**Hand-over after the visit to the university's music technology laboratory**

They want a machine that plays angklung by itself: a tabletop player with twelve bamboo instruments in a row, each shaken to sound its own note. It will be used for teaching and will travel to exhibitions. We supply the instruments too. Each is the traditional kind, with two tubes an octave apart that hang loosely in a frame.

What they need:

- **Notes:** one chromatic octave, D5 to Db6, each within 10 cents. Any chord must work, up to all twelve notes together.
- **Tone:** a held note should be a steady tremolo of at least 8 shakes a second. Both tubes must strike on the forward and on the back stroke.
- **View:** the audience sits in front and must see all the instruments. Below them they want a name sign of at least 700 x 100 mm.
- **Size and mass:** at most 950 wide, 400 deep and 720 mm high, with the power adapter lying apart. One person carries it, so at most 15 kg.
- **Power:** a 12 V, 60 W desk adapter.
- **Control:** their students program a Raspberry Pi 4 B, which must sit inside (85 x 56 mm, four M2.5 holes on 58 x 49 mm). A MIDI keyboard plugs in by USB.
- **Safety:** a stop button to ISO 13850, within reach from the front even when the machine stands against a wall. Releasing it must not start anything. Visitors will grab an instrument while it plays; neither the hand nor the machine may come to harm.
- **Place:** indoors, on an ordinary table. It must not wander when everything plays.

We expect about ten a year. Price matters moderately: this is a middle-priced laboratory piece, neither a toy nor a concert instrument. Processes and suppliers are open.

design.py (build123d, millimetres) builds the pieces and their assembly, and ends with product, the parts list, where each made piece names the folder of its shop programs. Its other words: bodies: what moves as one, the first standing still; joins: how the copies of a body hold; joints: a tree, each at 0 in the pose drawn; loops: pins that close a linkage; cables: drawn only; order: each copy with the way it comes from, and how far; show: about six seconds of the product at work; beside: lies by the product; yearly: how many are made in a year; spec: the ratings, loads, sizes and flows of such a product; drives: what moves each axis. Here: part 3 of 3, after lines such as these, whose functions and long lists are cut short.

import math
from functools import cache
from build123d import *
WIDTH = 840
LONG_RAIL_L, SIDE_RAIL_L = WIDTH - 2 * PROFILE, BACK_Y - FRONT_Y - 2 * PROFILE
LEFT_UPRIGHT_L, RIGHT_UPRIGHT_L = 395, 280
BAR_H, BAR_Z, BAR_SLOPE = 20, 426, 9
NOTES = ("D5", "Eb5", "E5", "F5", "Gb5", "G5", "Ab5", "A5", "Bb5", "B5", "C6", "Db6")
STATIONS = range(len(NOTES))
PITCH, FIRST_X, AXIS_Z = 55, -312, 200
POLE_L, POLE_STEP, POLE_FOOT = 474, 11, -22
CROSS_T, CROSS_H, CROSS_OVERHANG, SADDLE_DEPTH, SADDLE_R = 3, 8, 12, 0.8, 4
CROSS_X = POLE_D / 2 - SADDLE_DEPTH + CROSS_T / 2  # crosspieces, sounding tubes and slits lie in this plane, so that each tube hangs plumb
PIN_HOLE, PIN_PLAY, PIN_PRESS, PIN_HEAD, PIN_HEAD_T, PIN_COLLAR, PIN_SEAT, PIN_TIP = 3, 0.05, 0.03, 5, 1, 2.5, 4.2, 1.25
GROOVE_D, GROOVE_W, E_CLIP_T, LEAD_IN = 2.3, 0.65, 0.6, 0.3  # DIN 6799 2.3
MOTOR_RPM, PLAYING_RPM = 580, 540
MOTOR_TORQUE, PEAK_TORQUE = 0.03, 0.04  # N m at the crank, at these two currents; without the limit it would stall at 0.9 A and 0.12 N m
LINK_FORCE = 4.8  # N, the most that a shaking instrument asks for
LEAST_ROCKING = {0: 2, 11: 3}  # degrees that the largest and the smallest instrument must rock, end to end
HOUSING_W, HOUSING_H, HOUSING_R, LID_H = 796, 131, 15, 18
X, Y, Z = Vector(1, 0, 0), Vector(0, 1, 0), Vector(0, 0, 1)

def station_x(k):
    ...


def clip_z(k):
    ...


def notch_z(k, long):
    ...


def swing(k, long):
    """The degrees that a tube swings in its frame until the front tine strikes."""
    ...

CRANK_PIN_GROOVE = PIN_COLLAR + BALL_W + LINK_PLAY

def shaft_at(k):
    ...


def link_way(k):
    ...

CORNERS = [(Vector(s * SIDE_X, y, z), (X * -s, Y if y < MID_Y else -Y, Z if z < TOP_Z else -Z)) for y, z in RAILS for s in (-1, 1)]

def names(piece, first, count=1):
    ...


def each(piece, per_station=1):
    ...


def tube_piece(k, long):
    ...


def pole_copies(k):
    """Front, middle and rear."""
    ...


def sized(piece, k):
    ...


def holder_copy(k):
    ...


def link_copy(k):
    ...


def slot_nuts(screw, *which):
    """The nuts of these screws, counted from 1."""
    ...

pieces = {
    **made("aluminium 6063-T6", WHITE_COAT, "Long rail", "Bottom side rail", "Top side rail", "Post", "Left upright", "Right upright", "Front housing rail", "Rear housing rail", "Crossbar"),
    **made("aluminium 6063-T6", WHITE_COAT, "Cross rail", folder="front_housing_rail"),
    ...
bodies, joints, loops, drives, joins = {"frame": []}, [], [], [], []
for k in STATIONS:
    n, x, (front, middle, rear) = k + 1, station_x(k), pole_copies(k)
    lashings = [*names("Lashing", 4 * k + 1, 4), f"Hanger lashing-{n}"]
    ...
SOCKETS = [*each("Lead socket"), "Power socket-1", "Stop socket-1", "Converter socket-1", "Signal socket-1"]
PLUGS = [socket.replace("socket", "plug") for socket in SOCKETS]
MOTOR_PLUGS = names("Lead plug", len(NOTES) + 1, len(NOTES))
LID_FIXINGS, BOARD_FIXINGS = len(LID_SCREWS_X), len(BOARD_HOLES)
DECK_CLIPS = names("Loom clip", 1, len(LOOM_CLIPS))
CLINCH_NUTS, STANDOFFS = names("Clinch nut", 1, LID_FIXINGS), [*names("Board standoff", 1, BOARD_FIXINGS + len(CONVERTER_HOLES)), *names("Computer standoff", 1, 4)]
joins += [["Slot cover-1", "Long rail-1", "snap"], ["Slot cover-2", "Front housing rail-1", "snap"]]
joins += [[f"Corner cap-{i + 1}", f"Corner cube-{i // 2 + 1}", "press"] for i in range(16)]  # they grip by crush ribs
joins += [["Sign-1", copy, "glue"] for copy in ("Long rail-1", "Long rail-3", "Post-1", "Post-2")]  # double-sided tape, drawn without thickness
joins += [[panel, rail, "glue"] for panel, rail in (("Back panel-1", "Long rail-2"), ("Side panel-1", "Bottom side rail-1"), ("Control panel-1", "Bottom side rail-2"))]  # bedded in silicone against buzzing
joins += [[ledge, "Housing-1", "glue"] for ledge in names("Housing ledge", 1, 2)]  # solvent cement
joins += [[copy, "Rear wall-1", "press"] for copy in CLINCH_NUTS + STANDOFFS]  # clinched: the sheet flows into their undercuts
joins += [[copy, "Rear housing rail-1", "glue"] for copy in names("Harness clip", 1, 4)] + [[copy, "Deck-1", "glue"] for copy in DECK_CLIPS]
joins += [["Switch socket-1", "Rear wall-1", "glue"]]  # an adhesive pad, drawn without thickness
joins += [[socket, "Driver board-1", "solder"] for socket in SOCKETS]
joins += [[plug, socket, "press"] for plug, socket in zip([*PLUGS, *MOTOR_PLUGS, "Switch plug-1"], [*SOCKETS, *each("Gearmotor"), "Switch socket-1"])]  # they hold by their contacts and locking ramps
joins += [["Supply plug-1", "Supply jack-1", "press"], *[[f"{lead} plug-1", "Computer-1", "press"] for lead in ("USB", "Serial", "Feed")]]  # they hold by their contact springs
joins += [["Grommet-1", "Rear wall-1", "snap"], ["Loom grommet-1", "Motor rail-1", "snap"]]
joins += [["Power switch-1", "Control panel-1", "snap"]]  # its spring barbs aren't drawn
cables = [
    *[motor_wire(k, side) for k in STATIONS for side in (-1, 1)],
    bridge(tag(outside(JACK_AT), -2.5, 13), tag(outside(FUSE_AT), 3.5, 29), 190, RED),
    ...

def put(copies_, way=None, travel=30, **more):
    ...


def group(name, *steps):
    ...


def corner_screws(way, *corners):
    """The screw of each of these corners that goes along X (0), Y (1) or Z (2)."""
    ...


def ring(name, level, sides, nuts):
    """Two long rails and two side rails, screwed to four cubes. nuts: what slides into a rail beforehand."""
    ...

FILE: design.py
def upright(n, side):
    """A side rail and its upright, clamped on the cross rail by one screw, with the slot nuts of both."""
    return [put(f"Top side rail-{n}", Z), put([*slot_nuts("Bracket screw", 2 * n - 1), *slot_nuts("Housing rail screw", n)], Y, SIDE_RAIL_L), put(f"{side} upright-1", Z), put(f"Upright screw-{n}", -Z, 50),
            put([*slot_nuts("Bracket screw", 2 * n), *slot_nuts("Crossbar screw", n)], Z, LEFT_UPRIGHT_L + 10), put(f"Corner bracket-{n}", Y, 50),
            put(f"Bracket screw-{2 * n - 1}", Z, 50), put(f"Bracket screw-{2 * n}", Y, 50)]


def drive_module(k):
    n, shaft = k + 1, shaft_at(k)
    return [
        group(f"crank {n}", put(f"Crank-{n}"), put(f"Crank pin-{n}", -X)),
        group(f"drive {n}", put(holder_copy(k)), put([f"Gearmotor-{n}", f"Motor shaft-{n}"], X), put(names("Motor screw", 2 * k + 1, 2), -X, 60),
              put(f"@crank {n}", -X, 60), put(f"Set screw-{n}", Plane(shaft).y_dir), put(MOTOR_PLUGS[k], X)),
    ]

def linkage(k):
    """A link is made up on the bench. It comes in from the rear, through its window, and is slid sideways onto the crank pin."""
    n, way, off_pin = k + 1, link_way(k), CRANK_PIN_GROOVE + GROOVE_W + PIN_TIP - PIN_COLLAR + 0.2
    return [
        group(f"link {n}", put(link_copy(k)), put(f"Link nut-{2 * n - 1}", -way), put(f"Link nut-{2 * n}", way),
              put([f"Link end-{2 * n - 1}", f"Link ball-{2 * n - 1}"], -way), put([f"Link end-{2 * n}", f"Link ball-{2 * n}"], way)),
        put(f"@link {n}", path=[[-off_pin, 0, 0], list(way * 35), [-2, 0, 0], list(way * 95)]),
    ]


def angklung(k):
    n, (front, middle, rear), steps = k + 1, pole_copies(k), []
    for long, name, crosspiece in ((False, "short", "Lower"), (True, "long", "Upper")):
        # The crosspiece is threaded through the eye flat, and turned upright when its notch has come there
        heel = [station_x(k) + CROSS_X + CROSS_T / 2, 0, AXIS_Z + notch_z(k, long) - 2.75]
        steps.append(group(f"{name} tube {n}", put(f"{tube_piece(k, long)}-1"),
                           put(f"{crosspiece} crosspiece-{n}", turn={"at": heel, "axis": [0, -1, 0], "angle": 90}, path=[[0.25, 0, 0.75], [0, -120, 0]])))
    return steps + [group(
        f"angklung {n}", put(sized("Base tube", k)), put(sized("Drive fork", k), Y, 40), put([front, middle, rear], Z, 50),
        put(f"@short tube {n}", Z, POLE_L), put(names("Lashing", 4 * k + 1, 2), in_place="wound"),
        put(f"Hanger clip-{n}", Z, POLE_L / 2), put(f"Hanger cushion-{n}", Z, POLE_L / 2),
        put(f"@long tube {n}", Z, POLE_L), put([*names("Lashing", 4 * k + 3, 2), f"Hanger lashing-{n}"], in_place="wound"))]


DOWN_BAR = Vector(1, 0, -math.tan(math.radians(BAR_SLOPE))).normalized()
order = [
    group("portal", put("Cross rail-1"), *upright(1, "Left"), *upright(2, "Right")),
    *ring("bottom ring", 0, names("Bottom side rail", 1, 2), {"Long rail-1": slot_nuts("Foot screw", 1, 2), "Long rail-2": slot_nuts("Foot screw", 3, 4)}),
    *ring("top ring", 1, ["@portal"], {"Long rail-3": slot_nuts("Deck screw", 1, 2, 3), "Long rail-4": slot_nuts("Housing rail screw", 3, 4)}),
    put("@bottom ring"),
    put(names("Post", 1, 4), Z), put(corner_screws(2, 0, 1, 2, 3), -Z),
    put(names("Foot", 1, 4), -Z), put(names("Foot screw", 1, 4), -Z),
    group("controls", put("Control panel-1"), put(["Stop ring-1", "Power switch-1"], X), put("Stop button-1", X, 40), put("Button nut-1", -X, 40)),
    put(["Back panel-1", "Side panel-1"], Z, 110), put("@controls", Z, 110),
    put("@top ring", Z), put(corner_screws(2, 4, 5, 6, 7), Z),
    *[put([f"Corner cap-{2 * c + i + 1}" for c, (_, ways) in enumerate(CORNERS) for i in (0, 1) if ways[i] == -way], way) for way in (X, -X, Y, -Y)],
    group("deck", put("Deck-1"), put(DECK_CLIPS, -Z)),
    put("@deck", Z, LEFT_UPRIGHT_L + 20), put(names("Deck screw", 1, 3), Z),
    group("motor rail", put("Front housing rail-1"), put([*slot_nuts("Motor rail screw", 1, 2, 3, 4), *slot_nuts("Ledge screw", 1, 2, 3)], X, WIDTH),
          put("Motor rail-1", Y), put(names("Frame washer", 1, 4), Y, 70), put(names("Motor rail screw", 1, 4), Y, 70), put("Loom grommet-1", Z)),
    put("@motor rail", Z),
    put("Rear housing rail-1", Z), put(names("Housing rail screw", 1, 4), Z), put(slot_nuts("Wall screw", 1, 2, 3, 4), X, WIDTH),
    put(names("Slot cover", 1, 2), -Y), put(names("Harness clip", 1, 4), Z),
    *[step for k in STATIONS for step in drive_module(k)],
    put(each("Motor pad"), Z), put([f"@drive {k + 1}" for k in STATIONS], Z, 80), put(each("Holder screw", 2), Z, 80),
    group("housing", put("Housing-1"), put(names("Housing ledge", 1, 2), Z, HOUSING_H + 10)),
    put("@housing", Z, HOUSING_H), put(names("Ledge screw", 1, 3), path=[[0, 0, 60], [0, 20, 0], [0, 0, 90]]),
    *[step for k in STATIONS for step in linkage(k)], put(each("Crank clip"), Z, 130),
    *[step for k in STATIONS for step in angklung(k)],
    group("row", put("Crossbar-1"), *[put(f"@angklung {k + 1}", DOWN_BAR, WIDTH / 2 + 60 - station_x(k)) for k in STATIONS],
          put(each("Hanger washer"), -Y, 100), put(each("Hanger screw"), -Y, 100)),
    put("@row", Z, 380), put(names("Frame washer", 9, 2), Y), put(names("Crossbar screw", 1, 2), Y, 40),
    put(each("Drive pin"), path=[[20, 0, 0], [0, 0, 480]]), put(each("Fork clip"), Z, 480),  # each link rests on its window's sill until it is lifted into its fork
    group("board", put("Driver board-1"), put(SOCKETS, -Y)),
    group("rear wall", put("Rear wall-1"), put(CLINCH_NUTS, -Z), put(STANDOFFS, Y),
          put("@board", -Y, 40), put(names("Board screw", 1, BOARD_FIXINGS), -Y), put("Computer-1", -Y, 40), put(names("Computer screw", 1, 4), -Y),
          put("Converter-1", -Y), put(names("Converter screw", 1, 2), -Y),
          put(["Supply jack-1", "Fuse holder-1", "Grommet-1"], Y, 40), put(["Jack nut-1", "Holder nut-1", "Switch socket-1"], -Y, 40),
          put(["Power plug-1", "Converter plug-1", "Signal plug-1"], -Y), put(["USB plug-1", "Serial plug-1"], -X, 15), put("Feed plug-1", path=[[0, 0, 7], [0, -30, 0]])),
    put("@rear wall", Y, 40), put(names("Frame washer", 5, 4), Y), put(names("Wall screw", 1, 4), Y), put(names("Housing screw", 1, 4), Y),
    put(names("Housing nut", 1, 4), path=[[0, -8, 0], [0, 0, 110]]),
    # From above; with these fourteen plugs pulled, the rear wall comes away with no lead on it
    put("Stop plug-1", path=[[0, -20, 0], [0, 0, 60]]), put("Switch plug-1", path=[[-16, 0, 0], [0, -30, 0], [0, 0, 40]]), put(PLUGS[: len(NOTES)], path=[[0, -20, 0], [0, 0, 40]]),
    put("Lid-1", Z), put(names("Lead clip", 1, LID_FIXINGS), Z), put(names("Lid screw", 1, LID_FIXINGS), Z),
    put("Keyboard socket-1", Z, 400),  # moulded on the USB lead, which carries it
    put("Sign-1", -Y), put("Supply plug-1", Y), put("Adapter-1", Z),
]



def playing(phrases):
    angle, steps = [0] * len(NOTES), []
    for notes, shakes in phrases:
        for thrown in (1, 0):
            move = {}
            for k in notes:
                angle[k] += 360 * shakes / 2
                move |= {f"crank {k + 1}": angle[k], f"long tube {k + 1}": -thrown * swing(k, True), f"short tube {k + 1}": -thrown * swing(k, False)}
            steps.append({"move": move, "seconds": round(shakes / 2 * 60 / PLAYING_RPM, 3), "steady": True})
    return steps


show = playing([((k,), 2.5) for k in STATIONS] + [(chord, 6.5) for chord in ((0, 4, 7), (0, 5, 9), (2, 7, 11), (0, 4, 7))])

product = {
    "name": "Automated angklung player",
    "yearly": 10,
    "pieces": pieces,
    "bodies": bodies,
    "joins": joins,
    "joints": joints,
    "loops": loops,
    "drives": drives,
    "cables": cables,
    "order": order,
    "show": show,
    "beside": ["Adapter-1"],
    "spec": {
        "size": [855, None, 650],  # over the stop button
        "grams": 11000,
        "volts": 12,
        "watts": 60,
        "work": [{"drive": f"crank {k + 1}", "by": "motor", "out": f"rock {k + 1}", "travel": degrees, "newtons": round(LINK_FORCE * (clip_z(k) - AXIS_Z)), "rated": MOTOR_TORQUE * 1000} for k, degrees in LEAST_ROCKING.items()],
    },
}
